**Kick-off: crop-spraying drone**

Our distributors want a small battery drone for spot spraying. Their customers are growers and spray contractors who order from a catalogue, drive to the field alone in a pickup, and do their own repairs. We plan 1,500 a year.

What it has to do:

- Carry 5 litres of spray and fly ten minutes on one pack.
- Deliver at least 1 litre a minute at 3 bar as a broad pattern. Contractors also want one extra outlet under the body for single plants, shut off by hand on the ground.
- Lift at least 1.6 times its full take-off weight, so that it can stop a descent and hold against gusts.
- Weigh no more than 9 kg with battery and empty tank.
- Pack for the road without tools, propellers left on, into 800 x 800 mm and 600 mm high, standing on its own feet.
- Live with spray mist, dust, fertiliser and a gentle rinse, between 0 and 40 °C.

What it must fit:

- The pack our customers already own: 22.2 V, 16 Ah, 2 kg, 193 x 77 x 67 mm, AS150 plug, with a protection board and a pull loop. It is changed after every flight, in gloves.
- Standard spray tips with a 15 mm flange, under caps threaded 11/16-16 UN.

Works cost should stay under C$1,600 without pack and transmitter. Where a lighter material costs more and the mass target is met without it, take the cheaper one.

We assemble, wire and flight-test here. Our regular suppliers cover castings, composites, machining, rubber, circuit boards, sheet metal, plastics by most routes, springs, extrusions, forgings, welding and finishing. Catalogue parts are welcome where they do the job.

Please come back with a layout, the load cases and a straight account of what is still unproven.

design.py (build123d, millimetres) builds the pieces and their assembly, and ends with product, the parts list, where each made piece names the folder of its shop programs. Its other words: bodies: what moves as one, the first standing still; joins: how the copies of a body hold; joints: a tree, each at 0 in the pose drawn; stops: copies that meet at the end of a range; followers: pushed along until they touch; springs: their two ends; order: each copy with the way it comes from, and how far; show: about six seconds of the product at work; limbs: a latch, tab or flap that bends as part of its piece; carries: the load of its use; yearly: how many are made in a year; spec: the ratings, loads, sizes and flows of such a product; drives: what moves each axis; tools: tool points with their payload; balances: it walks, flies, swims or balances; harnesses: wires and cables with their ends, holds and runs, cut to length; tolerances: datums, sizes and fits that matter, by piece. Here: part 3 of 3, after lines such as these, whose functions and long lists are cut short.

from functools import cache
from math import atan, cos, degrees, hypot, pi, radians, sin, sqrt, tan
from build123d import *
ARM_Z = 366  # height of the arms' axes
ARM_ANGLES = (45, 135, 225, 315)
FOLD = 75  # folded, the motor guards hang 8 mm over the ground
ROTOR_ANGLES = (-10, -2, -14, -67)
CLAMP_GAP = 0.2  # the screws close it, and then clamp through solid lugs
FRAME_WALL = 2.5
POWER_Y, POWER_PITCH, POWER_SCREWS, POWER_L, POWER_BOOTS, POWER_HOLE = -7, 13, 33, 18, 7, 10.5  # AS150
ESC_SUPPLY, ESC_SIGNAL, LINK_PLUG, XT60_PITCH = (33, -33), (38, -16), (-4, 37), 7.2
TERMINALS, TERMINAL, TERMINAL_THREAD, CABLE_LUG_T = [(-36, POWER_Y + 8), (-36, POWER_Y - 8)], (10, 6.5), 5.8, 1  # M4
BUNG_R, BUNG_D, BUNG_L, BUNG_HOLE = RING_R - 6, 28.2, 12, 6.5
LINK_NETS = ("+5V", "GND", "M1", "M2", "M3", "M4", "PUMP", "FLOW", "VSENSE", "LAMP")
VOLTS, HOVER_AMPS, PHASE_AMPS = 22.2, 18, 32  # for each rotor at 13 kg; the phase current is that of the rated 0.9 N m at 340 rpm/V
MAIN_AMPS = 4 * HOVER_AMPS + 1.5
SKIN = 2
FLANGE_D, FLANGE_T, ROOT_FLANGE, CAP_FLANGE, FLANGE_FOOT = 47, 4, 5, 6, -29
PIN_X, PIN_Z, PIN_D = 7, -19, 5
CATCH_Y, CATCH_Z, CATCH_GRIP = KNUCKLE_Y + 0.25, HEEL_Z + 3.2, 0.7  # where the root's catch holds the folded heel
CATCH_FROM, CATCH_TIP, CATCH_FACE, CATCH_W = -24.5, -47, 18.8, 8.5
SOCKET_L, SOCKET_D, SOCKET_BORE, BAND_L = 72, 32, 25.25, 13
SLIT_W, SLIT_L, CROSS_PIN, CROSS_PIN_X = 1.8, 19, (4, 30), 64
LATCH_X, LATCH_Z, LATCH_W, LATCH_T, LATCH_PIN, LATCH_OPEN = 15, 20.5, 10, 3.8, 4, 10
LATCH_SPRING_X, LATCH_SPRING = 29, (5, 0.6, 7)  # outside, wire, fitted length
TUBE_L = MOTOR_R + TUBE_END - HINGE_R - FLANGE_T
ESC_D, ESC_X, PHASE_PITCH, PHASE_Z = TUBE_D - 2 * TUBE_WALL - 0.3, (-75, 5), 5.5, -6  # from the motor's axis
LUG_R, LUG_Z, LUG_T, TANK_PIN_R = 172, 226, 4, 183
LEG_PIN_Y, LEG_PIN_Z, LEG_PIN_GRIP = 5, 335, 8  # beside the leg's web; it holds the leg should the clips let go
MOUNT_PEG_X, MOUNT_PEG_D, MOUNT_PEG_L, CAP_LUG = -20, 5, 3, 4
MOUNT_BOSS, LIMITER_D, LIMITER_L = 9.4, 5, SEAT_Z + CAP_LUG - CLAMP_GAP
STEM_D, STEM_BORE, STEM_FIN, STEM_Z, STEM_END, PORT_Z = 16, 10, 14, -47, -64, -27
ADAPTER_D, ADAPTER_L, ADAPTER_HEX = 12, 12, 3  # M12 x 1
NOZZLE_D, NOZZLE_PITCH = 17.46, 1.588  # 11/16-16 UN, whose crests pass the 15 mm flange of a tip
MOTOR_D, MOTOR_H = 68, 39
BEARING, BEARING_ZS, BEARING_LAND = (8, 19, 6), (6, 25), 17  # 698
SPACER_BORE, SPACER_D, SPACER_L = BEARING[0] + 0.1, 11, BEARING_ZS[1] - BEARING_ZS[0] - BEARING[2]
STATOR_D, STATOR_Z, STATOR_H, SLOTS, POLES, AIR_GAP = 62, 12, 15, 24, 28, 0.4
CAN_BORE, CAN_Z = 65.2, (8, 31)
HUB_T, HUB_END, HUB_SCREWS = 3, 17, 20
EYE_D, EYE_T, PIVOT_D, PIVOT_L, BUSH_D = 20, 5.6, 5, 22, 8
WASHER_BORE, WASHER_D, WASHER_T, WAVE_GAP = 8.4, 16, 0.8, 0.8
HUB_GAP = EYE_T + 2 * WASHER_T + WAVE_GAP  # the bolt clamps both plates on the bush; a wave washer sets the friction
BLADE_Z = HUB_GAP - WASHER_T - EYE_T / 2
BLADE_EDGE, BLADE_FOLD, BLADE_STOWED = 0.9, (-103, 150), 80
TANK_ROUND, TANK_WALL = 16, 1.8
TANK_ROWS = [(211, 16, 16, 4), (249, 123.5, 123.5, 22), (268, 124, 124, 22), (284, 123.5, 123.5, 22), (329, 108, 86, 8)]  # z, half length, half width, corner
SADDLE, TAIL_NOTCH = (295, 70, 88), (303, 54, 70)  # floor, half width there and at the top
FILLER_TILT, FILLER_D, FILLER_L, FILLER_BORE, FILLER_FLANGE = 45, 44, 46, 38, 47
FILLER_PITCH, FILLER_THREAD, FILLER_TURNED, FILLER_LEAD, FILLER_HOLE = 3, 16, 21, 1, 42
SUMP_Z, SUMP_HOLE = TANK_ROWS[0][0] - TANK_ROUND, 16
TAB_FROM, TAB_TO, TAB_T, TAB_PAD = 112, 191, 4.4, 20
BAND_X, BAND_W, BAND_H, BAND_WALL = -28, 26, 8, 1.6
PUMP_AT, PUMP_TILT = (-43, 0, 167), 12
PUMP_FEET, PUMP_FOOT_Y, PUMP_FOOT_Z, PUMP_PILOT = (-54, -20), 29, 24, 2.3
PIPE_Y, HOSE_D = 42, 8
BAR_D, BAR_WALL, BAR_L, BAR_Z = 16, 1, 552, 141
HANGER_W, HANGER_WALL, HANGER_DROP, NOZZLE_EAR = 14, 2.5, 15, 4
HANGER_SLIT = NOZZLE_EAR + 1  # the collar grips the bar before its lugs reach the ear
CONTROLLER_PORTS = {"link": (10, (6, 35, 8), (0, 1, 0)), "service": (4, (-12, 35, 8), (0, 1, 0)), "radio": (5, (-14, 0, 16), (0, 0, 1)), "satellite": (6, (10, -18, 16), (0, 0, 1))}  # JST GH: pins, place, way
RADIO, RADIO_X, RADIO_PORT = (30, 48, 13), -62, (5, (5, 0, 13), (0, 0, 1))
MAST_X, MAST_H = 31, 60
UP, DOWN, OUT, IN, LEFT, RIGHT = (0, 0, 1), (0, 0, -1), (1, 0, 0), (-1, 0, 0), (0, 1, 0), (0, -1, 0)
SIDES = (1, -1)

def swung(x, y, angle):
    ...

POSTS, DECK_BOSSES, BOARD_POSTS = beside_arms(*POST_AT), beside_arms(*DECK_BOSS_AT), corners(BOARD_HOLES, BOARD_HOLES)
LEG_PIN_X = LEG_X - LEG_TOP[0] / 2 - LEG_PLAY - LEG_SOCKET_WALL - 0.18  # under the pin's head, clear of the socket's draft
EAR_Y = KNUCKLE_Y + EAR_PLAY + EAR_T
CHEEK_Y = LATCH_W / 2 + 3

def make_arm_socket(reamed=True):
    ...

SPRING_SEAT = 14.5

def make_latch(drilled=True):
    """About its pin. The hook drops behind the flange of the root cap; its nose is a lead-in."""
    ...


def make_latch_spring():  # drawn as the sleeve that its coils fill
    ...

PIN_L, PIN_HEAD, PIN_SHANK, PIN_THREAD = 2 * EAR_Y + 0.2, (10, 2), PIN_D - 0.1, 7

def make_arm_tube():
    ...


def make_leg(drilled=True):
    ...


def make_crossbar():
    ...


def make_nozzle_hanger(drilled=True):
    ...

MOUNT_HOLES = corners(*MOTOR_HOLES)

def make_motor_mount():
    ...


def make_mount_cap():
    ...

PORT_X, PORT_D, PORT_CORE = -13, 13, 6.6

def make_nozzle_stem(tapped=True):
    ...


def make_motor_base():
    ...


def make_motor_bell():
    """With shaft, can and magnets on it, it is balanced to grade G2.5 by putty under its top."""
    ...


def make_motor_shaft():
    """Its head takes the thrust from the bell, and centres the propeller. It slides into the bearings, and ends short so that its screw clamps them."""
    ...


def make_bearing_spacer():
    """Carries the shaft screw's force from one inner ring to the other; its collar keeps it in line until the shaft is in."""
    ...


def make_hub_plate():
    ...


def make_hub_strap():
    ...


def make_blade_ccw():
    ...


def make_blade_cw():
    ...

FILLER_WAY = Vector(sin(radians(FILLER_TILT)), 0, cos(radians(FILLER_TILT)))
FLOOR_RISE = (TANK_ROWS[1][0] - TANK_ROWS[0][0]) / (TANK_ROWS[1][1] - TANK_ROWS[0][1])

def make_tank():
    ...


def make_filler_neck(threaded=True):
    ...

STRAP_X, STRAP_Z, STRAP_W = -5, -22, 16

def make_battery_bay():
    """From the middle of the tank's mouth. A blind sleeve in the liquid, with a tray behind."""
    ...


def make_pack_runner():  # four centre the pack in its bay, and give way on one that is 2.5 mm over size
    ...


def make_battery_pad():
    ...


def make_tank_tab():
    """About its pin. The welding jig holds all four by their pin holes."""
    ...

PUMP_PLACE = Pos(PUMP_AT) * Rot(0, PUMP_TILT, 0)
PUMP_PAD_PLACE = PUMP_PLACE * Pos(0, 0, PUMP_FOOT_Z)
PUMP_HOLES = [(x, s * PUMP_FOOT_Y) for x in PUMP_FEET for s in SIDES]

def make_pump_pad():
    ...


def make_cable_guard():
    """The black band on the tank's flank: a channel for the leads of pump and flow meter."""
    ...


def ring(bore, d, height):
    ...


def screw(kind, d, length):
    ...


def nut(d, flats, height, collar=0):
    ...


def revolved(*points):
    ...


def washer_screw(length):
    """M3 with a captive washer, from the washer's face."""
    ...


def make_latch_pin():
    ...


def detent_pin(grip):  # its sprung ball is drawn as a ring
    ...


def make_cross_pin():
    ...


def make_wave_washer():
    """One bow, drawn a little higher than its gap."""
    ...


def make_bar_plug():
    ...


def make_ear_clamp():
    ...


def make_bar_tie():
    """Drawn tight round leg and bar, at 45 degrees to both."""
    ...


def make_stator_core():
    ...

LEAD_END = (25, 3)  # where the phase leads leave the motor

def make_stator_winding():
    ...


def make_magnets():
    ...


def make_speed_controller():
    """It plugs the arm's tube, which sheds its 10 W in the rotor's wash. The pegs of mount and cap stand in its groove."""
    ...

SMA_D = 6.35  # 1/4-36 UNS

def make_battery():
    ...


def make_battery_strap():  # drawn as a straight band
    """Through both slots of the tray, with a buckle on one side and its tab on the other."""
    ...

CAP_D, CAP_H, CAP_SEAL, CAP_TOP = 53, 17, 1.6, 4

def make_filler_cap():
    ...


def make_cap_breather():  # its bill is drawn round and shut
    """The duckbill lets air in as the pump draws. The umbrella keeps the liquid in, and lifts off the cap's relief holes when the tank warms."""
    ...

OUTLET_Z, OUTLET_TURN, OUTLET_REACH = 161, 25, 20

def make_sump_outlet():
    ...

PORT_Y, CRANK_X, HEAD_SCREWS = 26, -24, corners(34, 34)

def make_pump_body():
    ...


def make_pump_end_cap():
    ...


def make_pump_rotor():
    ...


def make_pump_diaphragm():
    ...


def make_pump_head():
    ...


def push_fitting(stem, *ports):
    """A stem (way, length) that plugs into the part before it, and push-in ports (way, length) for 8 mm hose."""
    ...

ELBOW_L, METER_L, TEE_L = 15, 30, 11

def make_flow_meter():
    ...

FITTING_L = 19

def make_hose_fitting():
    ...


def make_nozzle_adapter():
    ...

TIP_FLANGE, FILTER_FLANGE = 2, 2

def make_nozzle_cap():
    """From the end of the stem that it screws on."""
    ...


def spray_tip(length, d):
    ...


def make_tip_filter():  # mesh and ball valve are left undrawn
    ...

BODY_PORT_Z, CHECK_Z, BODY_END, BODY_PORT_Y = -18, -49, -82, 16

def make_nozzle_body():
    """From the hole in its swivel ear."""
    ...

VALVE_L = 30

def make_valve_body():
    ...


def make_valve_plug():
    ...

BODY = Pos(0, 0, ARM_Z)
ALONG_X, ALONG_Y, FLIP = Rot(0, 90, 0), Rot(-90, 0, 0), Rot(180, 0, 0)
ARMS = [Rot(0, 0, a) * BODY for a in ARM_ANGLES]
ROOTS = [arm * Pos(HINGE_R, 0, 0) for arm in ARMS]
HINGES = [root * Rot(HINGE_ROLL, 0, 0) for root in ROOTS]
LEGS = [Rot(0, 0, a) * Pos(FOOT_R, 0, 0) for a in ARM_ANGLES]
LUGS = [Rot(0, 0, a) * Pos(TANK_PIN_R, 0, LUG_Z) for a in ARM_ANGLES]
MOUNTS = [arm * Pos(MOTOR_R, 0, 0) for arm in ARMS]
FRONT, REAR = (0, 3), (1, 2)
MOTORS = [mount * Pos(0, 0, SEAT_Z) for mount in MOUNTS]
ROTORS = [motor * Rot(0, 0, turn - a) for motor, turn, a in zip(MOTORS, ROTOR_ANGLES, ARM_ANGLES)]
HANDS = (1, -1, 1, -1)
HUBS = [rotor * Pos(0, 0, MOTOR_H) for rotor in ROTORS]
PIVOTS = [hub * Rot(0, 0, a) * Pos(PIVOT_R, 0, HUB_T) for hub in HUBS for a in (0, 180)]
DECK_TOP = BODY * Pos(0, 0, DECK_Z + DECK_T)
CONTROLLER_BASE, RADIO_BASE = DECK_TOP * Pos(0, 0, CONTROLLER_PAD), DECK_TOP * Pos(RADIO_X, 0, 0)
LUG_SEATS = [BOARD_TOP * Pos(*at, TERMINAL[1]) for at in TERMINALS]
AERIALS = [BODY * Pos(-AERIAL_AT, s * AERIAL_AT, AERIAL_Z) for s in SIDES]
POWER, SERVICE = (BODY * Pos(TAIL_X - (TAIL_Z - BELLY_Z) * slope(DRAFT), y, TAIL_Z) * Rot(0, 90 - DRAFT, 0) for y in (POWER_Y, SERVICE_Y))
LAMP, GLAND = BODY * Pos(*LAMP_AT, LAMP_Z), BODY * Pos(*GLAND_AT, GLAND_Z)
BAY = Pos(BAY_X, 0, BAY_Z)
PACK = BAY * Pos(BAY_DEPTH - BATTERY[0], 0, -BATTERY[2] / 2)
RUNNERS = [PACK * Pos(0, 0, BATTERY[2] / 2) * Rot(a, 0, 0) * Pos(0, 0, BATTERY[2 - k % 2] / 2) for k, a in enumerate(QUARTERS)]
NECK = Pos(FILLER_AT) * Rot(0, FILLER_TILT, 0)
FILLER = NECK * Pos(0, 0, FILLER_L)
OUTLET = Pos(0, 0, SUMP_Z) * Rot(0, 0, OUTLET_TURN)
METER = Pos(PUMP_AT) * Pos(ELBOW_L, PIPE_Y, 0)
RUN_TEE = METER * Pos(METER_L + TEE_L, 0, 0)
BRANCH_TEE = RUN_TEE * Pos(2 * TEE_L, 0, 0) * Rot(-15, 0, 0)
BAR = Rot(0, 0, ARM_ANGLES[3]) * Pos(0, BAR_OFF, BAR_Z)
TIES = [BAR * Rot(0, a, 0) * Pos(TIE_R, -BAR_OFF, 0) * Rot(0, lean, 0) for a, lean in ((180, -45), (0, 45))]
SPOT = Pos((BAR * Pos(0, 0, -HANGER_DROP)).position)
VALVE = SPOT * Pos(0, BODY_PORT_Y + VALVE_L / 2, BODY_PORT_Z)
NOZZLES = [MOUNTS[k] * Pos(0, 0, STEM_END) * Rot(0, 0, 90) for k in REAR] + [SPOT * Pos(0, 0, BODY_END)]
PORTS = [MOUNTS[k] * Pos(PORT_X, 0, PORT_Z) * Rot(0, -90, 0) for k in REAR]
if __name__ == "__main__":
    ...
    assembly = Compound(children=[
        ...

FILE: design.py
        *[hinge * Pos(PIN_X, PIN_L - EAR_Y + 0.8, PIN_Z) * ALONG_Y * screw("button", 3, 6) for hinge in HINGES],  # Hinge screw, thread lock
        *[hinge * make_arm_socket() for hinge in HINGES],  # Arm socket
        *[hinge * Pos(LATCH_X, 0, LATCH_Z) * make_latch() for hinge in HINGES],  # Latch
        *[hinge * Pos(LATCH_X, -CHEEK_Y, LATCH_Z) * ALONG_Y * make_latch_pin() for hinge in HINGES],  # Latch pin
        *[hinge * Pos(LATCH_SPRING_X, 0, SPRING_SEAT) * make_latch_spring() for hinge in HINGES],  # Latch spring
        *[hinge * Pos(SOCKET_L - BAND_L, 0, 0) * make_ear_clamp() for hinge in HINGES],  # Ear clamp
        *[root * Pos(FLANGE_T, 0, 0) * make_arm_tube() for root in ROOTS],  # Arm tube
        *[root * Pos(CROSS_PIN_X, -CROSS_PIN[1] / 2, 0) * ALONG_Y * make_cross_pin() for root in ROOTS],  # Cross pin
        *[mount * make_speed_controller() for mount in MOUNTS],  # Speed controller
        *[mount * make_motor_mount() for mount in MOUNTS],  # Motor mount
        *[MOUNTS[k] * make_mount_cap() for k in FRONT],  # Mount cap
        *[MOUNTS[k] * make_nozzle_stem() for k in REAR],  # Nozzle stem
        *[motor * Pos(*at, -LIMITER_L) * ring(3.2, LIMITER_D, LIMITER_L) for motor in MOTORS for at in MOUNT_HOLES],  # Compression sleeve
        *[mount * Pos(*at, -CLAMP_GAP / 2 - CAP_LUG) * FLIP * washer_screw(25) for mount in MOUNTS for at in MOUNT_HOLES],  # Motor screw, thread lock
        *[motor * make_motor_base() for motor in MOTORS],  # Motor base
        *[motor * Pos(0, 0, z) * ring(11.7, *BEARING[1:]) for motor in MOTORS for z in BEARING_ZS],  # Bearing outer ring
        *[rotor * Pos(0, 0, z) * ring(BEARING[0], 11.5, BEARING[2]) for rotor in ROTORS for z in BEARING_ZS],  # Bearing inner ring
        *[rotor * Pos(0, 0, BEARING_ZS[1] - SPACER_L) * make_bearing_spacer() for rotor in ROTORS],  # Bearing spacer
        *[motor * Pos(0, 0, STATOR_Z) * make_stator_core() for motor in MOTORS],  # Stator
        *[motor * Pos(0, 0, STATOR_Z) * make_stator_winding() for motor in MOTORS],  # Stator winding
        *[rotor * Pos(0, 0, CAN_Z[0]) * ring(CAN_BORE, MOTOR_D, CAN_Z[1] - CAN_Z[0]) for rotor in ROTORS],  # Rotor can
        *[rotor * Pos(0, 0, STATOR_Z) * make_magnets() for rotor in ROTORS],  # Rotor magnets
        *[rotor * make_motor_bell() for rotor in ROTORS],  # Motor bell
        *[rotor * make_motor_shaft() for rotor in ROTORS],  # Motor shaft
        *[rotor * Pos(0, 0, BEARING_ZS[0] - 1.5) * ring(4.3, 11, 1.5) for rotor in ROTORS],  # Shaft washer
        *[rotor * Pos(0, 0, BEARING_ZS[0] - 1.5) * FLIP * screw("button", 4, 8) for rotor in ROTORS],  # Shaft screw, thread lock
        *[hub * make_hub_plate() for hub in HUBS],  # Hub plate
        *[hub * Pos(0, s * HUB_SCREWS / 2, HUB_T) * screw("button", 3, 8) for hub in HUBS for s in SIDES],  # Hub screw, thread lock
        *[hub * Pos(0, 0, HUB_T + HUB_GAP) * make_hub_strap() for hub in HUBS],  # Hub top plate
        *[pivot * ring(PIVOT_D + 0.1, BUSH_D, HUB_GAP) for pivot in PIVOTS],  # Blade bush
        *[pivot * make_wave_washer() for pivot in PIVOTS],  # Wave washer
        *[pivot * Pos(0, 0, z) * ring(WASHER_BORE, WASHER_D, WASHER_T) for pivot in PIVOTS for z in (WAVE_GAP, HUB_GAP - WASHER_T)],  # Friction washer
        *[PIVOTS[k] * Pos(0, 0, BLADE_Z) * make_blade_ccw() for k in (0, 1, 4, 5)],  # Propeller blade CCW
        *[PIVOTS[k] * Pos(0, 0, BLADE_Z) * make_blade_cw() for k in (2, 3, 6, 7)],  # Propeller blade CW
        *[pivot * Pos(0, 0, HUB_GAP + HUB_T) * screw("button", PIVOT_D, PIVOT_L) for pivot in PIVOTS],  # Pivot screw
        *[pivot * Pos(0, 0, -HUB_T) * FLIP * nut(PIVOT_D, 8, 4.7, 1.5) for pivot in PIVOTS],  # Pivot nut
        *[place * make_leg() for place in LEGS],  # Leg
        Pos() * make_tank(),  # Tank-1
        *[lug * Pos(0, (LUG_T + TAB_T) / 2, 0) * make_tank_tab() for lug in LUGS],  # Tank tab
        *[lug * Pos(0, -LUG_T / 2, 0) * ALONG_Y * detent_pin(LUG_T + TAB_T + 0.2) for lug in LUGS],  # Tank pin
        *[root * Pos(LEG_PIN_X, LEG_PIN_Y, LEG_PIN_Z - ARM_Z) * ALONG_X * detent_pin(LEG_PIN_GRIP) for root in ROOTS],  # Leg pin
        BAY * make_battery_bay(),  # Battery bay-1
        PACK * make_battery(),  # Battery-1
        *[place * make_pack_runner() for place in RUNNERS],  # Pack runner
        BAY * Pos(STRAP_X - 1.2, 0, STRAP_Z) * make_battery_strap(),  # Battery strap-1
        BAY * Pos(STRAP_X - 0.4, 0, STRAP_Z) * ALONG_X * make_battery_pad(),  # Battery pad-1
        NECK * make_filler_neck(),  # Filler neck-1
        FILLER * ring(FILLER_BORE - 6, FILLER_D - 1, 2),  # Cap seal-1
        FILLER * make_filler_cap(),  # Filler cap-1
        FILLER * make_cap_breather(),  # Cap breather-1
        Pos(BAND_X, 0, 0) * make_cable_guard(),  # Cable guard-1
        OUTLET * make_sump_outlet(),  # Sump outlet-1
        PUMP_PAD_PLACE * make_pump_pad(),  # Pump seat-1
        *[PUMP_PLACE * Pos(*at, PUMP_FOOT_Z - 3) * FLIP * screw("tapping", 2.9, 13) for at in PUMP_HOLES],  # Pump screw
        PUMP_PLACE * make_pump_body(),  # Pump motor-1
        PUMP_PLACE * make_pump_end_cap(),  # Pump end cap-1
        PUMP_PLACE * make_pump_rotor(),  # Pump shaft-1
        PUMP_PLACE * make_pump_diaphragm(),  # Pump diaphragm-1
        PUMP_PLACE * make_pump_head(),  # Pump head-1
        *[PUMP_PLACE * Pos(8, y, z) * ALONG_X * screw("cap", 3, 25) for y, z in HEAD_SCREWS],  # Pump head screw
        *[Pos(PUMP_AT) * turn * Pos(0, PIPE_Y, 0) * push_fitting((RIGHT, PIPE_Y - PORT_Y), (OUT, ELBOW_L)) for turn in (FLIP, Pos())],  # Elbow
        METER * make_flow_meter(),  # Flow meter-1
        RUN_TEE * push_fitting((IN, TEE_L), (OUT, TEE_L), (LEFT, ELBOW_L)),  # Run tee-1
        BRANCH_TEE * push_fitting((IN, TEE_L), (RIGHT, ELBOW_L), (LEFT, ELBOW_L)),  # Branch tee-1
        BAR * make_crossbar(),  # Crossbar-1
        *[BAR * Pos(s * BAR_L / 2, 0, 0) * Rot(0, s * 90, 0) * make_bar_plug() for s in SIDES],  # Bar plug
        *[place * make_bar_tie() for place in TIES],  # Bar tie
        BAR * make_nozzle_hanger(),  # Nozzle hanger-1
        BAR * Pos(0, -HANGER_SLIT / 2 - HANGER_WALL, -HANGER_DROP) * Rot(90, 0, 0) * screw("button", 3, 14),  # Hanger screw-1
        BAR * Pos(0, HANGER_SLIT / 2 + HANGER_WALL, -HANGER_DROP) * ALONG_Y * nut(3, 5.5, 2.4, 1.6),  # Hanger nut-1
        SPOT * make_nozzle_body(),  # Nozzle body-1
        SPOT * Pos(0, -BODY_PORT_Y - 3, BODY_PORT_Z) * ALONG_Y * ring(9, 15, 3),  # Port collet-1
        SPOT * Pos(0, -24, CHECK_Z) * ALONG_Y * revolved((0, 0), (6, 0), (7.5, 1.5), (7.5, 4), (0, 4)),  # Check valve insert-1
        VALVE * make_valve_body(),  # Shut-off valve-1
        VALVE * Rot(0, 0, 90) * make_valve_plug(),  # Valve plug-1
        *[place * make_hose_fitting() for place in PORTS],  # Hose fitting
        *[MOUNTS[k] * Pos(0, 0, STEM_Z) * make_nozzle_adapter() for k in REAR],  # Nozzle adapter
        *[place * make_tip_filter() for place in NOZZLES],  # Tip filter
        *[place * Pos(0, 0, -FILTER_FLANGE) * spray_tip(21, 12) for place in NOZZLES[:2]],  # Fan tip
        NOZZLES[2] * Pos(0, 0, -FILTER_FLANGE) * spray_tip(14, 8),  # Spot tip-1
        *[place * make_nozzle_cap() for place in NOZZLES],  # Nozzle cap
    ])


# The product

def spot(place, x=0, y=0, z=0):
    return [round(v, 3) for v in (place * Pos(x, y, z)).position]


def way(place, x=0, y=0, z=0):
    return [round(v, 6) for v in ((place * Pos(x, y, z)).position - place.position).normalized()]


def copies(name, count, k=0):
    """The k-th set of count copies."""
    return [f"{name}-{k * count + n + 1}" for n in range(count)]


def each(k, *names):
    return [f"{name}-{k + 1}" for name in names]


def thread(male, d, pitch, z0, z1):
    return {"male": male, "d": d, "pitch": pitch, "from": [0, 0, z0], "to": [0, 0, z1]}


def made(folder, material, finish, **more):
    return {"folder": folder, "material": material, "finish": finish, **more}


def unit(name, material, finish, grams, *threads, **more):
    return {"bought": name, "material": material, "finish": finish, "grams": grams, **({"threads": list(threads)} if threads else {}), **more}


def stainless(name):
    return {"bought": name, "material": STAINLESS, "finish": "stainless steel"}


def put(names, source=None, travel=30, **more):
    return {"put": [names] if isinstance(names, str) else names, **({"from": list(source), "travel": travel} if source else {}), **more}


def group(name, *steps):
    return {"group": name, "steps": list(steps)}


NYLON, ALLOY, STAINLESS, ACETAL, BRASS = "PA6-GF30", "aluminium 6061-T6", "stainless steel 304", "acetal (POM)", "brass C360"
WHITE, BLACK, MILKY, ANODISED = "#f1f3f4 plastic", "#17181a plastic", "#e6ebea plastic", "black anodised"
STATOR = "frameless outrunner stator 6215, 24 slots, 340 rpm/V, 25 V 60 A, varnished"
ROTOR = "frameless outrunner rotor 6215, 28 magnets N42SH in a steel can"
PUMP = "diaphragm pump 24 V 25 W, 1.5 L/min at 3 bar, FKM diaphragm, check and relief valves, suppressed brushed motor"
NOZZLE_BODY = "swivel nozzle body with diaphragm check valve, 8 mm push-in port"
SHUT_OFF = "push-fit plug valve 8 mm"
TANK_CAP = "vented screw cap 44 mm with liquid-tight FKM breather, air in at 3 mbar and out at 20 mbar"

PIECES = {
    "Centre frame": made("centre_frame", NYLON, WHITE),
    "Deck": made("deck", ALLOY, ANODISED),
    "Canopy": made("canopy", "ASA", WHITE),
    "Side cover": made("side_cover", "ASA", WHITE),
    "Rim gasket": made("rim_gasket", "foam", "light grey foam"),
    "Damping pad": made("controller_pad", "foam", "dark grey foam"),
    "Power board": made("power_board", "FR4", "green"),
    "Hinge root": made("hinge_root", NYLON, BLACK),
    "Root cap": made("root_cap", NYLON, BLACK),
    "Hinge pin": made("hinge_pin", STAINLESS, "stainless steel"),
    "Arm socket": made("arm_socket", NYLON, BLACK),
    "Latch": made("latch", "zinc", "black paint"),
    "Latch spring": made("latch_spring", STAINLESS, "stainless steel"),
    "Arm tube": made("arm_tube", ALLOY, ANODISED),
    "Motor mount": made("motor_mount", NYLON, WHITE),
    "Mount cap": made("mount_cap", NYLON, WHITE),
    "Nozzle stem": made("nozzle_stem", NYLON, WHITE, threads=[thread(False, ADAPTER_D, 1, STEM_Z, STEM_Z + ADAPTER_L + 2), {"male": False, "d": 8, "pitch": 1, "from": [PORT_X, 0, PORT_Z], "to": [PORT_X + 9, 0, PORT_Z]}]),
    "Motor base": made("motor_base", ALLOY, ANODISED),
    "Motor bell": made("motor_bell", ALLOY, ANODISED),
    "Motor shaft": made("motor_shaft", "stainless steel 303", "stainless steel"),
    "Bearing spacer": made("bearing_spacer", ALLOY, "aluminium"),
    "Hub plate": made("hub_plate", ALLOY, ANODISED),
    "Hub top plate": made("hub_strap", ALLOY, ANODISED),
    "Propeller blade CCW": made("blade_ccw", NYLON, "#232427 plastic"),
    "Propeller blade CW": made("blade_cw", NYLON, "#232427 plastic"),
    "Leg": made("leg", NYLON, BLACK),
    "Tank": made("tank", "HDPE", MILKY),
    "Filler neck": made("filler_neck", "HDPE", MILKY, threads=[thread(True, FILLER_D, FILLER_PITCH, FILLER_L, FILLER_L - FILLER_THREAD)]),
    "Tank tab": made("tank_tab", "HDPE", "#c2c4b8 plastic"),
    "Battery bay": made("battery_bay", "HDPE", MILKY),
    "Battery pad": made("battery_pad", "foam", "light grey foam"),
    "Cable guard": made("cable_guard", "HDPE", BLACK),
    "Pump seat": made("pump_pad", "HDPE", BLACK),
    "Crossbar": made("crossbar", ALLOY, ANODISED),
    "Nozzle hanger": made("nozzle_hanger", "PA6", WHITE),
    "Stator": unit(STATOR, "electrical steel M270-35A", "dark grey paint", 105),
    "Stator winding": unit(STATOR, "copper", "copper", 55),
    "Rotor can": unit(ROTOR, "mild steel S235", "black paint", 53),
    "Rotor magnets": unit(ROTOR, "neodymium", "nickel", 24),
    "Bearing outer ring": {"bought": "BEARING 698"},
    "Bearing inner ring": {"bought": "BEARING 698"},
    "Speed controller": unit("sensorless brushless speed controller 6S 60 A, potted in a round aluminium case for 25 mm arm tubes, with leads", ALLOY, "aluminium", 60),
    "Power terminal": unit("solder-in screw terminal M4, 85 A", BRASS, "tin", 5, thread(False, 4, 0.7, TERMINAL[1], TERMINAL[1] - TERMINAL_THREAD)),
    "Terminal screw, nylon patch": stainless("ISO7380 M4x6"),
    "Flight controller": unit("flight controller 5 V 2 W with gyroscopes, accelerometers and barometer", ALLOY, "dark grey paint", 60),
    "Radio": unit("2.4 GHz control and telemetry receiver 5 V 1 W, two U.FL ports", "ABS", BLACK, 18),
    "Satellite receiver": unit("GNSS receiver with compass 5 V 0.3 W", "ABS", BLACK, 22, thread(False, 4, 0.7, 0, 7)),
    "Mast": unit("hexagon standoff M4 x 60, male and female, nylon patch on its stud", ALLOY, "aluminium", 9, thread(False, 4, 0.7, 0, 9), thread(True, 4, 0.7, MAST_H, MAST_H + 6)),
    "Aerial socket": unit("SMA bulkhead socket with coaxial lead", BRASS, "gold", 3, thread(True, SMA_D, 0.706, -SKIN, 8)),
    "Aerial nut": unit("SMA panel nut 1/4-36", BRASS, "gold", 0.5, thread(False, SMA_D, 0.706, 0, 2)),
    "Aerial": unit("whip antenna 2.4 GHz, SMA", "ASA", BLACK, 8, thread(False, SMA_D, 0.706, 0, 5)),
    "Status lamp": unit("sealed LED dome lamp 5 V 0.5 W, M12", "PC", "#d5dfe0 plastic", 12, thread(True, 12, 1.5, 0, 10)),
    "Lamp nut": unit("nylon lock nut M12 x 1.5", "PA6", BLACK, 1, thread(False, 12, 1.5, 0, 4)),
    "Service socket": unit("sealed M8 panel socket, 4 pins for USB, with cap", STAINLESS, BLACK, 6, thread(True, 8, 1, 0, 9)),
    "Service nut": unit("panel nut M8 x 1, 10 across flats", STAINLESS, "stainless steel", 1, thread(False, 8, 1, 0, 3)),
    "Power socket": unit("AS150 panel socket, anti-spark, 90 A lasting, with gasket and 10 mm2 tails", "PA6", BLACK, 26),
    "Socket screw": stainless("ISO7380 M3x10"),
    "Socket nut": stainless("ISO10511 M3"),
    "Arch seal": unit("self-adhesive closed-cell foam tape 6 x 3", "foam", "light grey foam", 0.2),
    "Lap seal": unit("self-adhesive closed-cell foam tape 6 x 3", "foam", "light grey foam", 0.7),
    "Pack runner": unit("self-adhesive foam tape 20 x 3 with a slip film", "foam", "dark grey foam", 1.2),
    "Stub grommet": unit("slit cable bung 28 x 6.5", "rubber EPDM", "black rubber", 6),
    "Grommet": unit("grommet 4 x 9.5 x 2.5", "rubber EPDM", "black rubber", 0.5),
    "Battery": unit("lithium polymer battery 6S 22.2 V 16 Ah, with protection board, thermistor, pull loop and AS150 lead", "lithium polymer", "#c9ced2 plastic", 2000),
    "Battery strap": unit("hook-and-loop strap 16 mm with buckle", "fabric", "black fabric", 5),

    "Pump motor": unit(PUMP, "PP", BLACK, 120, *({"male": False, "d": 3, "pitch": 0.5, "from": [-12, y, z], "to": [-19, y, z]} for y, z in HEAD_SCREWS)),
    "Pump end cap": unit(PUMP, STAINLESS, "stainless steel", 15),
    "Pump shaft": unit(PUMP, STAINLESS, "steel", 70),
    "Pump diaphragm": unit(PUMP, "rubber FKM", "black rubber", 8),
    "Pump head": unit(PUMP, "PP", BLACK, 35),
    "Sump outlet": unit("spin-weld tank outlet with strainer, 8 mm push-in elbow", "HDPE", WHITE, 12),
    "Filler cap": unit(TANK_CAP, "PP", "#4763b4 plastic", 12, thread(False, FILLER_D, FILLER_PITCH, CAP_TOP - CAP_H, 0)),
    "Cap breather": unit(TANK_CAP, "rubber FKM", "black rubber", 0.3),
    "Cap seal": unit("flat seal 32 x 43 x 2", "rubber FKM", "black rubber", 2.4),
    "Elbow": unit("push-fit stem elbow 8 mm", "PP", "#b9bdbd plastic", 5),
    "Run tee": unit("push-fit stem run tee 8 mm", "PP", WHITE, 5),
    "Branch tee": unit("push-fit stem branch tee 8 mm", "PP", WHITE, 5),
    "Flow meter": unit("turbine flow meter 5 V, 0.3 to 6 L/min, 8 mm push-fit, with potted lead", "PP", WHITE, 16),
    "Shut-off valve": unit(SHUT_OFF, "PP", BLACK, 6),
    "Valve plug": unit(SHUT_OFF, ACETAL, BLACK, 2),
    "Nozzle body": unit(NOZZLE_BODY, "PP", BLACK, 42, thread(True, NOZZLE_D, NOZZLE_PITCH, BODY_END, BODY_END + 15)),
    "Port collet": unit(NOZZLE_BODY, STAINLESS, "stainless steel", 2),
    "Check valve insert": unit(NOZZLE_BODY, "PP", "#d8336a plastic", 1),
    "Hose fitting": unit("push-in fitting M8 x 1 for 8 mm hose, with sealing ring", "stainless steel 316", "stainless steel", 12, thread(True, 8, 1, 0, -8)),
    "Nozzle adapter": unit("nozzle nipple M12 x 1 to 11/16-16 UN, with sealing ring", "PP", WHITE, 3, thread(True, ADAPTER_D, 1, 0, ADAPTER_L), thread(True, NOZZLE_D, NOZZLE_PITCH, -ADAPTER_HEX, STEM_END - STEM_Z)),
    "Tip filter": unit("tip strainer 50 mesh with anti-drip ball valve and seal", "PP", "blue plastic", 2),
    "Fan tip": unit("air-induction fan tip 110-015, ISO 10625 green", ACETAL, "#1f9a48 plastic", 2),
    "Spot tip": unit("even fan tip 40-02", BRASS, "brass", 7),
    "Nozzle cap": unit("winged nozzle cap 11/16-16 UN", ACETAL, BLACK, 8, thread(False, NOZZLE_D, NOZZLE_PITCH, 0, 10)),
    "Ear clamp": unit("stepless ear clamp 32 x 12", STAINLESS, "stainless steel", 6),
    "Bar tie": unit("cable tie 4.8 x 200, weather-proof", "PA6", BLACK, 1, flexible=True),
    "Bar plug": unit("ribbed tube insert 16 x 1", "HDPE", BLACK, 1),
    "Tank pin": unit("detent pin 5 x 9", STAINLESS, "blackened steel", 3),
    "Leg pin": unit("detent pin 5 x 8", STAINLESS, "blackened steel", 3),
    "Blade bush": unit("spacer sleeve 5.1 x 8 x 8", STAINLESS, "stainless steel", 1.9),
    "Wave washer": unit("single-wave spring washer 8.4 x 16 x 0.3, spring hard, free height 1.6, 30 N at 0.8", STAINLESS, "stainless steel", 0.35, flexible=True),
    "Cross pin": stainless("ISO2338 4x30"),
    "Compression sleeve": unit("compression limiter 3.2 x 5 x 19.8, anodised", ALLOY, ANODISED, 0.6),
    "Shaft washer": unit("thick washer 4.3 x 11 x 1.5", STAINLESS, "stainless steel", 1),
    "Hinge washer": unit("large washer 3.2 x 9 x 0.8", STAINLESS, "stainless steel", 0.4),
    "Friction washer": unit("nylon washer 8.4 x 16 x 0.8", "PA6", BLACK, 0.13),
    "Deck insert": {"bought": "INSERT M3x6"},
    "Root insert": {"bought": "INSERT M3x6"},
    "Latch pin": unit("pin 4 x 16, knurled at one end", STAINLESS, "stainless steel", 1.6),
    "Board screw": stainless("TAPPING 2.9x9.5"),
    "Canopy screw, nylon patch": stainless("ISO4762 M3x55"),
    "Canopy insert": {"bought": "INSERT M3x6"},
    "Pump screw": stainless("TAPPING 2.9x13"),
    "Deck screw, thread lock": stainless("ISO7380 M3x6"),
    "Hinge screw, thread lock": stainless("ISO7380 M3x6"),
    "Hub screw, thread lock": stainless("ISO7380 M3x8"),
    "Hanger screw": stainless("ISO7380 M3x14"),
    "Hanger nut": stainless("ISO10511 M3"),
    "Root screw, thread lock": unit("socket cap screw M3 x 12 with captive washer", STAINLESS, "stainless steel", 1.2, thread(True, 3, 0.5, 0, -11.5)),
    "Motor screw, thread lock": unit("socket cap screw M3 x 25 with captive washer", STAINLESS, "stainless steel", 1.9, thread(True, 3, 0.5, -6.5, -24.5)),
    "Pump head screw": stainless("ISO4762 M3x25"),
    "Mast screw, thread lock": stainless("ISO7380 M4x8"),
    "Shaft screw, thread lock": stainless("ISO7380 M4x8"),
    "Pivot screw": stainless("ISO7380 M5x22"),
    "Pivot nut": stainless("ISO7040 M5"),
}

BLADES = [f"Propeller blade {'CCW' if HANDS[n // 2] > 0 else 'CW'}-{n // 4 * 2 + n % 2 + 1}" for n in range(8)]
TUBE_CAPS = ["Mount cap-1", "Nozzle stem-1", "Nozzle stem-2", "Mount cap-2"]
PUMP_PARTS = ["Pump motor-1", "Pump end cap-1", "Pump shaft-1", "Pump diaphragm-1", "Pump head-1"]
COVER_INSERTS = {owner: [f"Canopy insert-{n + 1}" for n, (x, y) in enumerate(POSTS) if (y > abs(x)) - (-y > abs(x)) == side]
                 for owner, side in (("Canopy-1", 0), ("Side cover-1", -1), ("Side cover-2", 1))}
bodies = {"frame": ["Centre frame-1"], "pump shaft": ["Pump shaft-1"], "valve plug": ["Valve plug-1"]}
joints, limbs, followers, stops, springs, drives, arm_steps, propeller_steps = [], [], [], [], [], [], [], []
PARKED = [(a - turn + 270) % 360 - 180 for a, turn in zip(ARM_ANGLES, ROTOR_ANGLES)]  # each hub is turned across its arm for folding
joins = [
    *([name, "Centre frame-1", "press"] for name in copies("Deck insert", 8)),  # all inserts are knurled and set hot
    *([name, owner, "press"] for owner, names in COVER_INSERTS.items() for name in names),
    *([name, "Centre frame-1", "glue"] for name in copies("Rim gasket", 4) + copies("Arch seal", 4)),
    *([name, "Centre frame-1", "press"] for name in copies("Stub grommet", 4)),
    *([name, "Canopy-1", "glue"] for name in copies("Lap seal", 2)),
    *([name, "Battery-1", "glue"] for name in copies("Pack runner", 4)),
    *([name, "Power board-1", "solder"] for name in copies("Power terminal", 2)),
    ["Damping pad-1", "Deck-1", "glue"], ["Flight controller-1", "Damping pad-1", "glue"], ["Radio-1", "Deck-1", "glue"], ["Battery pad-1", "Battery strap-1", "glue"],  # adhesive tape
    *([name, "Tank-1", "weld"] for name in (*copies("Tank tab", 4), "Battery bay-1", "Filler neck-1", "Cable guard-1", "Pump seat-1", "Sump outlet-1")),
    # push-fit stems are held by a toothed collet and sealed by an O-ring
    ["Elbow-1", "Pump head-1", "press"], ["Elbow-2", "Pump head-1", "press"], ["Flow meter-1", "Elbow-2", "press"], ["Run tee-1", "Flow meter-1", "press"],
    ["Branch tee-1", "Run tee-1", "press"], ["Shut-off valve-1", "Nozzle body-1", "press"],
    ["Pump end cap-1", "Pump motor-1", "crimp"], ["Nozzle hanger-1", "Crossbar-1", "clamp"],
    *([name, "Crossbar-1", "press"] for name in copies("Bar plug", 2)),
    *([tie, held, "tie"] for tie, leg in (("Bar tie-1", "Leg-2"), ("Bar tie-2", "Leg-4")) for held in (leg, "Crossbar-1")),
]

for k, (hinge, mount, motor) in enumerate(zip(HINGES, MOUNTS, MOTORS)):
    n, across, outward, upward = k + 1, way(hinge, y=1), way(hinge, x=1), way(hinge, z=1)
    root, root_cap, leg, socket, latch, tube, base, bell, shaft = each(k, "Hinge root", "Root cap", "Leg", "Arm socket", "Latch", "Arm tube", "Motor base", "Motor bell", "Motor shaft")
    outer_rings, inner_rings = copies("Bearing outer ring", 2, k), copies("Bearing inner ring", 2, k)
    nozzle = each(k - 1, "Hose fitting", "Nozzle adapter", "Tip filter", "Fan tip", "Nozzle cap") if k in REAR else []
    bodies[f"arm {n}"] = [socket, tube, base, TUBE_CAPS[k], *each(k, "Latch pin", "Latch spring", "Ear clamp", "Cross pin", "Speed controller", "Motor mount", "Stator", "Stator winding"),
                          *copies("Motor screw, thread lock", 4, k), *copies("Compression sleeve", 4, k), *outer_rings, *nozzle]
    bodies[f"latch {n}"] = [latch]
    bodies[f"rotor {n}"] = [bell, shaft, *each(k, "Rotor can", "Rotor magnets", "Bearing spacer", "Shaft washer", "Shaft screw, thread lock", "Hub plate", "Hub top plate"), *inner_rings,
                            *(c for name in ("Hub screw, thread lock", "Blade bush", "Wave washer", "Pivot screw", "Pivot nut") for c in copies(name, 2, k)), *copies("Friction washer", 4, k)]
    joins += [*([name, root, "press"] for name in copies("Root insert", 4, k)), [leg, root, "snap"],
              [f"Tank pin-{n}", f"Tank tab-{n}", "snap"], [f"Tank pin-{n}", leg, "snap"],  # one detent traps lug and tab against the pin's head
              [f"Leg pin-{n}", leg, "snap"],  # its ball catches behind the leg's wall, and its head stops at the root
              [tube, socket, "glue"], [f"Ear clamp-{n}", socket, "crimp"], [f"Cross pin-{n}", socket, "press"], [f"Latch pin-{n}", socket, "press"],
              [f"Speed controller-{n}", tube, "glue"],  # bedded in heat-conducting silicone, which seals the tube
              [f"Stator-{n}", base, "glue"], [f"Rotor can-{n}", bell, "glue"], [*each(k, "Rotor magnets", "Rotor can"), "glue"], [shaft, bell, "press"],
              *([name, base, "press"] for name in outer_rings)]
    joints += [
        {"name": f"fold {n}", "type": "hinge", "on": "frame", "moves": f"arm {n}", "at": spot(hinge, PIN_X, 0, PIN_Z), "axis": across, "range": [0, FOLD],
         "after": {f"latch {n}": LATCH_OPEN, f"rotor {n}": PARKED[k]}, "holds_by": [latch, root_cap]},  # the latch holds it open; its weight and the catch hold it folded
        {"name": f"latch {n}", "type": "hinge", "on": f"arm {n}", "moves": f"latch {n}", "at": spot(hinge, LATCH_X, 0, LATCH_Z), "axis": across, "range": [0, LATCH_OPEN]},
        {"name": f"rotor {n}", "type": "hinge", "on": f"arm {n}", "moves": f"rotor {n}", "at": spot(motor, z=STATOR_Z + STATOR_H / 2), "axis": list(UP)},
    ]
    limbs.append({"name": f"catch {n}", "of": root, "box": [[-CATCH_W, CATCH_FACE - 1, CATCH_TIP - 1], [1, FLANGE_D / 2, CATCH_FROM - 0.1]],
                  "at": spot(ROOTS[k], -CATCH_W / 2, 20.5, CATCH_FROM - 0.1), "axis": outward, "range": [0, round(degrees(CATCH_GRIP / (CATCH_FROM - CATCH_TIP)), 1)]})
    followers.append({"joint": f"catch {n}", "between": [f"catch {n}", socket], "toward": -1})
    stops += [{"joint": f"fold {n}", "at": 0, "between": [socket, root_cap]}, {"joint": f"fold {n}", "at": FOLD, "between": [socket, root]},
              {"joint": f"latch {n}", "at": 0, "between": [latch, root_cap]}, {"joint": f"latch {n}", "at": LATCH_OPEN, "between": [latch, socket]}]
    springs.append({"copy": f"Latch spring-{n}", "from": [f"arm {n}", spot(hinge, LATCH_SPRING_X, 0, SPRING_SEAT)], "to": [f"latch {n}", spot(hinge, LATCH_SPRING_X, 0, SPRING_SEAT + LATCH_SPRING[2])]})
    drives.append({"joint": f"rotor {n}", "by": each(k, "Stator", "Rotor magnets"), "rated": 0.9, "peak": 1.6, "speed": 33000})
    for b in (2 * k, 2 * k + 1):
        bodies[f"blade {b + 1}"] = [BLADES[b]]
        joints.append({"name": f"blade {b + 1}", "type": "hinge", "on": f"rotor {n}", "moves": f"blade {b + 1}", "at": spot(PIVOTS[b], z=BLADE_Z), "axis": list(UP),
                       "range": sorted(HANDS[k] * a for a in BLADE_FOLD), "holds_by": [f"Friction washer-{2 * b + 2}", BLADES[b]]})
    arm_steps += [
        group(f"bell {n}", put(bell), put(shaft, UP, 45), put(each(k, "Rotor can", "Rotor magnets"), DOWN)),
        group(f"motor {n}", put(base), put([outer_rings[0], inner_rings[0]], DOWN), put(f"Bearing spacer-{n}", UP), put([outer_rings[1], inner_rings[1]], UP),
              put(each(k, "Stator", "Stator winding"), UP, 40), put(f"@bell {n}", UP, 45), put(f"Shaft washer-{n}", DOWN), put(f"Shaft screw, thread lock-{n}", DOWN)),
        group(f"arm {n}", put(socket), put(tube, outward, 80), put(f"Speed controller-{n}", outward, 110), put(f"Cross pin-{n}", way(mount, y=1), 40), put(f"Ear clamp-{n}", outward, TUBE_L),
              put(f"Motor mount-{n}", UP), put(copies("Compression sleeve", 4, k), DOWN), put(f"@motor {n}", UP), put(TUBE_CAPS[k], DOWN),
              put(copies("Motor screw, thread lock", 4, k), DOWN), *(put(name, DOWN if i else way(mount, x=-1)) for i, name in enumerate(nozzle))),
        group(f"root {n}", put(root), put(copies("Root insert", 4, k), UP)),
        put(f"@root {n}", DOWN, 50), put(root_cap, UP), put(copies("Root screw, thread lock", 4, k), UP),
        put(f"@arm {n}", outward), put(f"Hinge pin-{n}", way(hinge, y=-1), 45), put(f"Hinge washer-{n}", across), put(f"Hinge screw, thread lock-{n}", across),
        put(f"Latch spring-{n}", upward), put(latch, upward), put(f"Latch pin-{n}", across),
        put(f"Stub grommet-{n}", path=[[-18 * v for v in outward], [0, 0, 60]]),
    ]
    washers = copies("Friction washer", 4, k)
    propeller_steps += [
        group(f"propeller {n}", put(f"Hub plate-{n}"), put(copies("Blade bush", 2, k), UP), put(copies("Wave washer", 2, k), UP), put(washers[::2], UP), put(BLADES[2 * k:2 * k + 2], UP), put(washers[1::2], UP),
              put(f"Hub top plate-{n}", UP), put(copies("Pivot screw", 2, k), UP), put(copies("Pivot nut", 2, k), DOWN)),
        put(f"@propeller {n}", UP), put(copies("Hub screw, thread lock", 2, k), UP),
    ]

joints += [
    {"name": "pump", "type": "hinge", "on": "frame", "moves": "pump shaft", "at": spot(PUMP_PLACE, -58), "axis": way(PUMP_PLACE, x=1)},
    {"name": "valve", "type": "hinge", "on": "frame", "moves": "valve plug", "at": spot(VALVE), "axis": list(UP), "range": [0, 90], "holds_by": ["Valve plug-1", "Shut-off valve-1"]},  # shut as drawn
]
drives.append({"joint": "pump", "by": ["Pump motor-1", "Pump shaft-1"], "rated": 0.06, "peak": 0.1, "speed": 18000})

OUT_OF_TAIL = [[12 * v for v in way(POWER, z=1)], [0, 0, 70]]
order = [
    put("Centre frame-1"), put(copies("Deck insert", 8), UP), put("Grommet-1", DOWN),
    put(copies("Socket nut", 2), path=OUT_OF_TAIL), put("Power socket-1", way(POWER, z=-1)), put(copies("Socket screw", 2), way(POWER, z=-1)),
    put("Service socket-1", way(SERVICE, z=-1)), put("Service nut-1", path=OUT_OF_TAIL), put("Status lamp-1", DOWN), put("Lamp nut-1", UP, 70),
    group("board", put("Power board-1"), put(copies("Power terminal", 2), UP)),
    put("@board", UP, 70), put(copies("Board screw", 4), UP, 70), put(copies("Terminal screw, nylon patch", 2), UP, 70),
    *arm_steps,
    group("mast", put("Mast-1"), put("Satellite receiver-1", UP)),  # screwed tight first; on the deck the pair is turned until the compass points to the nose, and its screw then locks it
    group("deck", put("Deck-1"), put("Damping pad-1", UP), put("Flight controller-1", UP), put("Radio-1", UP), put("@mast", UP), put("Mast screw, thread lock-1", DOWN)),
    put("@deck", UP), put(copies("Deck screw, thread lock", 8), UP), put(copies("Arch seal", 4), UP, 50), put(copies("Rim gasket", 4), UP, 50),
    group("canopy", put("Canopy-1"), put(COVER_INSERTS["Canopy-1"], DOWN, 50), put(copies("Aerial socket", 2), DOWN, 20), put(copies("Aerial nut", 2), UP), put(copies("Aerial", 2), UP),
          put(copies("Lap seal", 2), UP, 130)),
    *(group(f"cover {n}", put(f"Side cover-{n}"), put(COVER_INSERTS[f"Side cover-{n}"], DOWN, 50)) for n in (1, 2)),
    put("@canopy", UP, 130), put("@cover 1", UP, 140), put("@cover 2", UP, 140), put(copies("Canopy screw, nylon patch", 8), DOWN, 85),
    group("pump", put(PUMP_PARTS), put(copies("Pump head screw", 4), way(PUMP_PLACE, x=1)), put("Elbow-1", RIGHT), put("Elbow-2", LEFT), put("Flow meter-1", OUT), put("Run tee-1", OUT), put("Branch tee-1", OUT)),
    group("tank", put("Tank-1"), put("Battery bay-1", IN, 220), put("Filler neck-1", FILLER_WAY), put(copies("Tank tab", 4), DOWN), put("Pump seat-1", DOWN), put("Cable guard-1", RIGHT, 100), put("Sump outlet-1", DOWN),
          *(put(names, way(PUMP_PLACE, z=-1), 60) for names in ("@pump", copies("Pump screw", 4))), put("Cap seal-1", FILLER_WAY), put(["Filler cap-1", "Cap breather-1"], FILLER_WAY),
          *(put(f"{name}-{k + 1}", way(lug, y=-1)) for k, lug in enumerate(LUGS) for name in ("Leg", "Tank pin"))),
    put("@tank", DOWN, 50), *(put(f"Leg pin-{k + 1}", way(root, x=-1)) for k, root in enumerate(ROOTS)),
    group("spot nozzle", put("Crossbar-1"), put("Nozzle hanger-1", way(BAR, x=1), 300), put(["Nozzle body-1", "Port collet-1", "Check valve insert-1"], DOWN), put("Hanger screw-1", way(BAR, y=-1)),
          put("Hanger nut-1", way(BAR, y=1)), put(["Shut-off valve-1", "Valve plug-1"], LEFT), put("Tip filter-3", DOWN), put("Spot tip-1", DOWN), put("Nozzle cap-3", DOWN),
          *(put(name, way(BAR, x=s)) for name, s in zip(copies("Bar plug", 2), SIDES))),
    put("@spot nozzle", path=[[12 * v for v in way(BAR, y=1)], [0, 0, -160]]), put(copies("Bar tie", 2), in_place="tied"),
    *propeller_steps,
    group("pack", put("Battery-1"), *(put(name, way(place, z=1)) for name, place in zip(copies("Pack runner", 4), RUNNERS))),
    put("@pack", way(PACK, x=-1), 250), put("Battery pad-1", IN, 50), put("Battery strap-1", in_place="threaded"),
]

# Supply: the 6S pack gives 22.2 V, 74 A in hover with a full tank, and about 55 A over a flight.
# Its protection board guards the main rail, which has no fuse of its own.
# Pulling its plug isolates everything; the radio disarms the drives.
#   VBAT 22.2 V, 74 A: pack, AS150 tail socket (90 A), lugs on the terminals J1 and J14 (85 A)
#     the XT60s J2 to J5 (30 A) feed 18 A through each arm to its 60 A speed controller, and this 32 A to the motor beside it
#   PUMP_24V 22.2 V, 1.1 A, fused at 3 A: J11 through the tank's sealed plug to the pump, switched by Q1, off without a signal
#   +5V 0.7 A, from U1, fused at 1.5 A, stays in the hull: flight controller (J10), and through it radio and satellite receiver
#   +5V_AUX 0.12 A, from U2, which has its own fuse and bears a short: flow meter (J12) and lamp (J13)
#   M1 to M4: the flight controller's throttle signals, through J10 and J6 to J9

def end(on, by, place, at, out, row=None, **more):
    return {"on": on, "by": by, "at": spot(place, *at), "out": way(place, *out), **({"row": way(place, *row)} if row else {}), **more}


def pads(reference):
    return {"board": "Power board-1", "ref": reference}


def through(place, *points):
    return [spot(place, *point) for point in points]


def wires(nets, size, colours, amps, a="a", b="b"):
    return [[net, f"{a}.{n + 1}", f"{b}.{n + 1}", f"{size} {colour}", amps] for n, (net, colour) in enumerate(zip(nets, colours))]


def lead(name, after, a, b, run, cover=None, **content):
    return {"name": name, "after": after, "ends": {"a": a, "b": b}, "runs": [{"via": ["a", *run, "b"], **({"cover": cover} if cover else {})}], **content}


def hose(name, a, b, run):
    return lead(name, "@spot nozzle", a, b, run, cables=[{"kind": "white PU hose 8x5", "d": HOSE_D, "from": "a", "to": "b"}])


def in_guard(y, z, angle):
    """The middle of the cable guard's channel, off a corner of the tank's core."""
    out, rise = swung(TANK_ROUND + (BAND_H - BAND_WALL) / 2, 0, angle)
    return [BAND_X, -y - out, z + rise]


COLOURS = ("red", "black", "white", "yellow", "green", "blue", "orange", "grey", "brown", "violet")


def controller_plug(port):
    pins, at, out = CONTROLLER_PORTS[port]
    return end("Flight controller-1", f"JST GH {pins}", CONTROLLER_BASE, at, out, OUT)


TANK_PLUG = Pos(BAND_X - 16, -45, SADDLE[0] + TANK_ROUND + 6)
TANK_WIRES = [("PUMP_24V", "switch.1", "pump.1", "AWG22 silicone", 1.1), ("PUMP_LOW", "switch.2", "pump.3", "AWG22 silicone", 1.1),
              ("+5V_AUX", "input.1", "meter.1", "AWG28", 0.02), ("GND", "input.2", "meter.2", "AWG28", 0.02), ("FLOW_IN", "input.3", "meter.3", "AWG28", 0.02)]

harnesses = [
    lead("Battery lead", "@pack", end("Battery-1", "lead", PACK, (0, -20, 34), IN, LEFT), end("Power socket-1", "AS150", POWER, (0, 0, -POWER_L), DOWN, RIGHT),
         [170, [-175, -20, 266], [-200, -16, 298], [-186, -10, 336]], wires=wires(("VBAT", "GND"), "10 mm2 silicone", COLOURS, MAIN_AMPS)),
    *(lead(f"Inlet lead {net}", "Board screw-1", end("Power socket-1", "lead", POWER, (0, s * POWER_PITCH / 2, POWER_BOOTS), UP), end(terminal, "ring M4", seat, (0, 0, 0), IN, UP, mm2=10),  # tubular lugs 10-4
           [51], wires=wires([net], "10 mm2 silicone", [colour], MAIN_AMPS)) for s, net, colour, terminal, seat in zip(SIDES, ("VBAT", "GND"), COLOURS, copies("Power terminal", 2), LUG_SEATS)),
    lead("Lamp lead", "Board screw-1", end("Status lamp-1", "lead", LAMP, (0, 0, 10), UP), pads("J13"), [85, *through(BODY, (3, -70, 2), (12, -48, 6))],
         wires=wires(("+5V_AUX", "GND", "LAMP"), "AWG28", COLOURS, 0.1)),
    lead("Controller link", "@deck", pads("J10"), controller_plug("link"), [92, *through(BODY, (0, 50, 4), (5, 62, 20))], wires=wires(LINK_NETS, "AWG28", COLOURS, 0.7)),
    lead("Service lead", "@deck", end("Service socket-1", "lead", SERVICE, (0, 0, 9), UP), controller_plug("service"), [150, *through(BODY, (-78, 21, -10), (-68, 38, 13), (-32, 62, 14), (-14, 60, 22))],
         cover="twisted", wires=wires(("VBUS", "GND", "D-", "D+"), "AWG28", COLOURS, 0.5)),
    lead("Radio lead", "@deck", controller_plug("radio"), end("Radio-1", "JST GH 5", RADIO_BASE, *RADIO_PORT[1:], OUT), [65, *through(DECK_TOP, (-36, 0, 38))],
         wires=wires(("+5V", "GND", "SBUS", "RADIO_TX", "RADIO_RX"), "AWG28", COLOURS, 0.2)),
    lead("Satellite lead", "@deck", controller_plug("satellite"), end("Satellite receiver-1", "lead", DECK_TOP, (MAST_X - 13, 0, MAST_H), DOWN), [45],
         wires=wires(("+5V", "GND", "GNSS_TX", "GNSS_RX", "SCL", "SDA"), "AWG28", COLOURS, 0.1)),
    {"name": "Pump pigtail", "after": "Board screw-1",  # its sealed plug lies on the tank's saddle, and parts the tank from the frame
     "ends": {"switch": pads("J11"), "input": pads("J12"), "plug": end("Tank-1", "M8 5", TANK_PLUG, (0, 0, 0), LEFT, OUT, after="@tank", fitted_in_place=True, mates="Pump harness.plug")},
     "holds": {"grommet": {"by": "Grommet-1", "at": spot(GLAND, z=FRAME_WALL / 2), "along": list(DOWN)}},
     "runs": [["switch", 90, *through(BODY, (-8, -50, 6), (-24, -76, -4)), "grommet"], ["input", 95, *through(BODY, (0, -52, 4), (-23, -77, -6)), "grommet"],
              {"via": ["grommet", 130, *through(TANK_PLUG, (18, -20, 0), (28, 20, 0), (15, 46, 0)), "plug"], "cover": "sleeve"}],
     "wires": [[net, start, f"plug.{n + 1}", f"{size} black", amps] for n, (net, start, finish, size, amps) in enumerate(TANK_WIRES)]},
    {"name": "Pump harness", "after": "Pump screw-1",  # stays on the tank
     "ends": {"plug": end("Tank-1", "M8 5", TANK_PLUG, (0, 0, 0), RIGHT, OUT, after="@tank", fitted_in_place=True, mates="Pump pigtail.plug"),
              "pump": end("Pump motor-1", "M8 3", PUMP_PLACE, (-66, -20, 0), RIGHT, OUT),
              "meter": end("Flow meter-1", "lead", METER, (METER_L / 2, 0, 10), UP)},
     "holds": {"mouth": {"at": in_guard(36, TANK_ROWS[0][0] + 20 * FLOOR_RISE, -70), "along": [0, 1, -FLOOR_RISE]}},
     "runs": [{"via": ["plug", 238, in_guard(102, SADDLE[0], 90), in_guard(114, SADDLE[0], 65),
                       *(in_guard(TANK_ROWS[row][2], TANK_ROWS[row][0], angle) for row, angle in ((3, 25), (2, 0), (1, -15), (1, -60))), "mouth"],
               "cover": "sleeve", "dressed": True},
              {"via": ["mouth", 125, [-38, -32, 192], [-50, -46, 190], [-72, -64, 188], [-96, -70, 182], "pump"], "cover": "sleeve"},
              {"via": ["mouth", 105, [-24, -18, 190], [-19, 10, 190], [-15, 32, 194], "meter"], "cover": "sleeve"}],
     "wires": [[net, f"plug.{n + 1}", finish, f"{size} black", amps] for n, (net, start, finish, size, amps) in enumerate(TANK_WIRES)]},
    hose("Suction hose", end("Sump outlet-1", "fitting", OUTLET, (OUTLET_REACH, 0, OUTLET_Z - SUMP_Z), OUT), end("Elbow-1", "fitting", Pos(PUMP_AT), (ELBOW_L, -PIPE_Y, 0), OUT),
         [195, [45, 11, 161], [66, -17, 163], [42, -45, 166]]),
    hose("Spot hose", end("Run tee-1", "fitting", RUN_TEE, (0, ELBOW_L, 0), LEFT), end("Shut-off valve-1", "fitting", VALVE, (0, VALVE_L / 2, 0), LEFT), [105, [13, 94, 138]]),
    hose("Left hose", end("Branch tee-1", "fitting", BRANCH_TEE, (0, ELBOW_L, 0), LEFT), end("Hose fitting-1", "fitting", PORTS[0], (0, 0, FITTING_L), UP),
         [625, [15, 105, 162], [-60, 145, 188], *through(ARMS[1], (256, -32, -97), (304, -24, -25), (350, -3, 18), (380, 13, 13), (420, 18, 0), (460, 10, -17))]),
    hose("Right hose", end("Branch tee-1", "fitting", BRANCH_TEE, (0, -ELBOW_L, 0), RIGHT), end("Hose fitting-2", "fitting", PORTS[1], (0, 0, FITTING_L), UP),
         [615, [30, -30, 182], [-25, -100, 203], *through(ARMS[2], (222, 32, -106), (330, 18, -58), (440, 4, -33))]),
]
for s, socket, place in zip(SIDES, copies("Aerial socket", 2), AERIALS):
    harnesses.append(lead(f"{socket} lead", "@deck", end("Radio-1", "U.FL", RADIO_BASE, (-8, s * 18, RADIO[2]), UP, exit=[0, s, 0]), end(socket, "lead", place, (0, 0, -8), DOWN),
                          [110, *through(DECK_TOP, (-56, s * 46, 22), (-62, s * 66, 12))], cables=[{"kind": "coax", "d": 1.13, "from": "a", "to": "b"}]))
for k, (arm, root, mount) in enumerate(zip(ARMS, ROOTS, MOUNTS)):
    n, name, corner = k + 1, f"Speed controller-{k + 1}", hypot(*ESC_SUPPLY)
    harnesses += [
        {"name": f"Arm lead {n}", "after": name,  # potted into the controller and gripped by the grommet; the slack for the fold lies in tube and stub
         "ends": {"supply": {**pads(f"J{n + 1}"), "after": f"Stub grommet-{n}"}, "signal": {**pads(f"J{n + 5}"), "after": f"Stub grommet-{n}", "keyed": "it reaches only its own socket"},
                  "controller": end(name, "lead", mount, (ESC_X[0], 0, 0), IN, LEFT)},
         "holds": {"grommet": {"by": f"Stub grommet-{n}", "at": spot(arm, BUNG_R + 2), "along": way(arm, x=1), "after": f"Stub grommet-{n}"}},
         "runs": [["supply", 68, spot(arm, corner + 14, 0, 14), "grommet"], ["signal", 80, *through(arm, (48, 17, 2), (76, 10, 0)), "grommet"],
                  {"via": ["grommet", 405, *through(root, (-70, 0, 8), (0, 0, -6), (CROSS_PIN_X, 0, -7), (125, 0, 6), (180, 0, -6)), "controller"], "cover": "braid"}],
         "wires": [["GND", "supply.1", "controller.1", "AWG14 silicone black", HOVER_AMPS], ["VBAT", "supply.2", "controller.2", "AWG14 silicone red", HOVER_AMPS],
                   [f"M{n}", "signal.1", "controller.3", "AWG28 flex white", 0.01], ["GND", "signal.2", "controller.4", "AWG28 flex black", 0.01]]},
        lead(f"Motor lead {n}", f"@motor {n}", end(name, "bullet", mount, (ESC_X[1], 0, PHASE_Z), OUT, LEFT, pitch=PHASE_PITCH, mm2=4, keyed="numbered sleeves"),  # 4 mm bullets
             end(f"Stator winding-{n}", "lead", MOTORS[k], (LEAD_END[0], 0, LEAD_END[1]), OUT, LEFT), [50, spot(mount, 40, 0, 6)],
             wires=wires([f"{phase}{n}" for phase in "UVW"], "AWG12 silicone", ("black",) * 3, PHASE_AMPS)),
    ]

SHOULDER_AT, SPACER_AT = (BEARING_LAND + BEARING[1]) / 4, (SPACER_BORE + SPACER_D) / 4
tolerances = {  # spacer and bearing shoulders match within the axial play of the two bearings
    "Motor base": {"general": "ISO 2768-mK", "datums": [[SHOULDER_AT, 0, BEARING_ZS[1]]], "features": [{"at": [SHOULDER_AT, 0, BEARING_ZS[1] - SPACER_L], "place": 0.02}]},
    "Bearing spacer": {"general": "ISO 2768-mK", "datums": [[SPACER_AT, 0, SPACER_L]], "features": [{"at": [SPACER_AT, 0, 0], "place": 0.02}]},
}

product = {
    "name": "Agricultural spraying drone, 5 litre quadcopter",
    "yearly": 1500,
    "pieces": PIECES,
    "bodies": bodies,
    "joins": joins,
    "joints": joints,
    "limbs": limbs,
    "followers": followers,
    "stops": stops,
    "springs": springs,
    "drives": drives,
    "tools": [{"on": "Tank-1", "at": [0, 0, SADDLE[0] + TANK_ROUND], "payload_kg": 5}],
    "balances": True,
    "carries": [{"on": ["Tank-1"], "newtons": 50}],
    "order": order,
    "harnesses": harnesses,
    "tolerances": tolerances,
    "show": [{"move": {**{f"rotor {k + 1}": 3600 * hand + PARKED[k] for k, hand in enumerate(HANDS)}, "pump": 2880}, "seconds": 4, "steady": True},
             {"move": {f"blade {b + 1}": BLADE_STOWED * SIDES[b % 2] for b in range(8)}, "seconds": 0.7},
             {"move": {f"latch {k + 1}": LATCH_OPEN for k in range(4)}, "seconds": 0.3},
             {"move": {f"fold {k + 1}": FOLD for k in range(4)}, "seconds": 1.1},
             {"move": {f"fold {k + 1}": 0 for k in range(4)}, "seconds": 1.1},
             {"move": {**{f"latch {k + 1}": 0 for k in range(4)}, **{f"blade {b + 1}": 0 for b in range(8)}}, "seconds": 0.7}],
    "spec": {"grams": 7100,
             "volts": VOLTS, "watts": round(VOLTS * MAIN_AMPS, -1), "run_hours": 0.17,
             "loads": [{"on": f"Motor base-{k + 1}", "newtons": 59, "way": list(UP), "at": spot(motor)} for k, motor in enumerate(MOTORS)],
             "flows": [{"of": "water", "bar": 3, "in": spot(Pos(PUMP_AT), ELBOW_L - 2, -PIPE_Y), "out": spot(BRANCH_TEE, y=ELBOW_L - 2), "bore": 4},
                       {"of": "water", "bar": 3, "in": spot(VALVE, y=VALVE_L / 2 - 2), "out": spot(NOZZLES[2], z=-8), "open": {"valve": 90}, "shut": {"valve": 0}, "bore": 3},
                       *({"of": "water", "bar": 3, "in": spot(port, z=FITTING_L - 2), "out": spot(nozzle, z=-12), "bore": 3} for port, nozzle in zip(PORTS, NOZZLES))]},
}
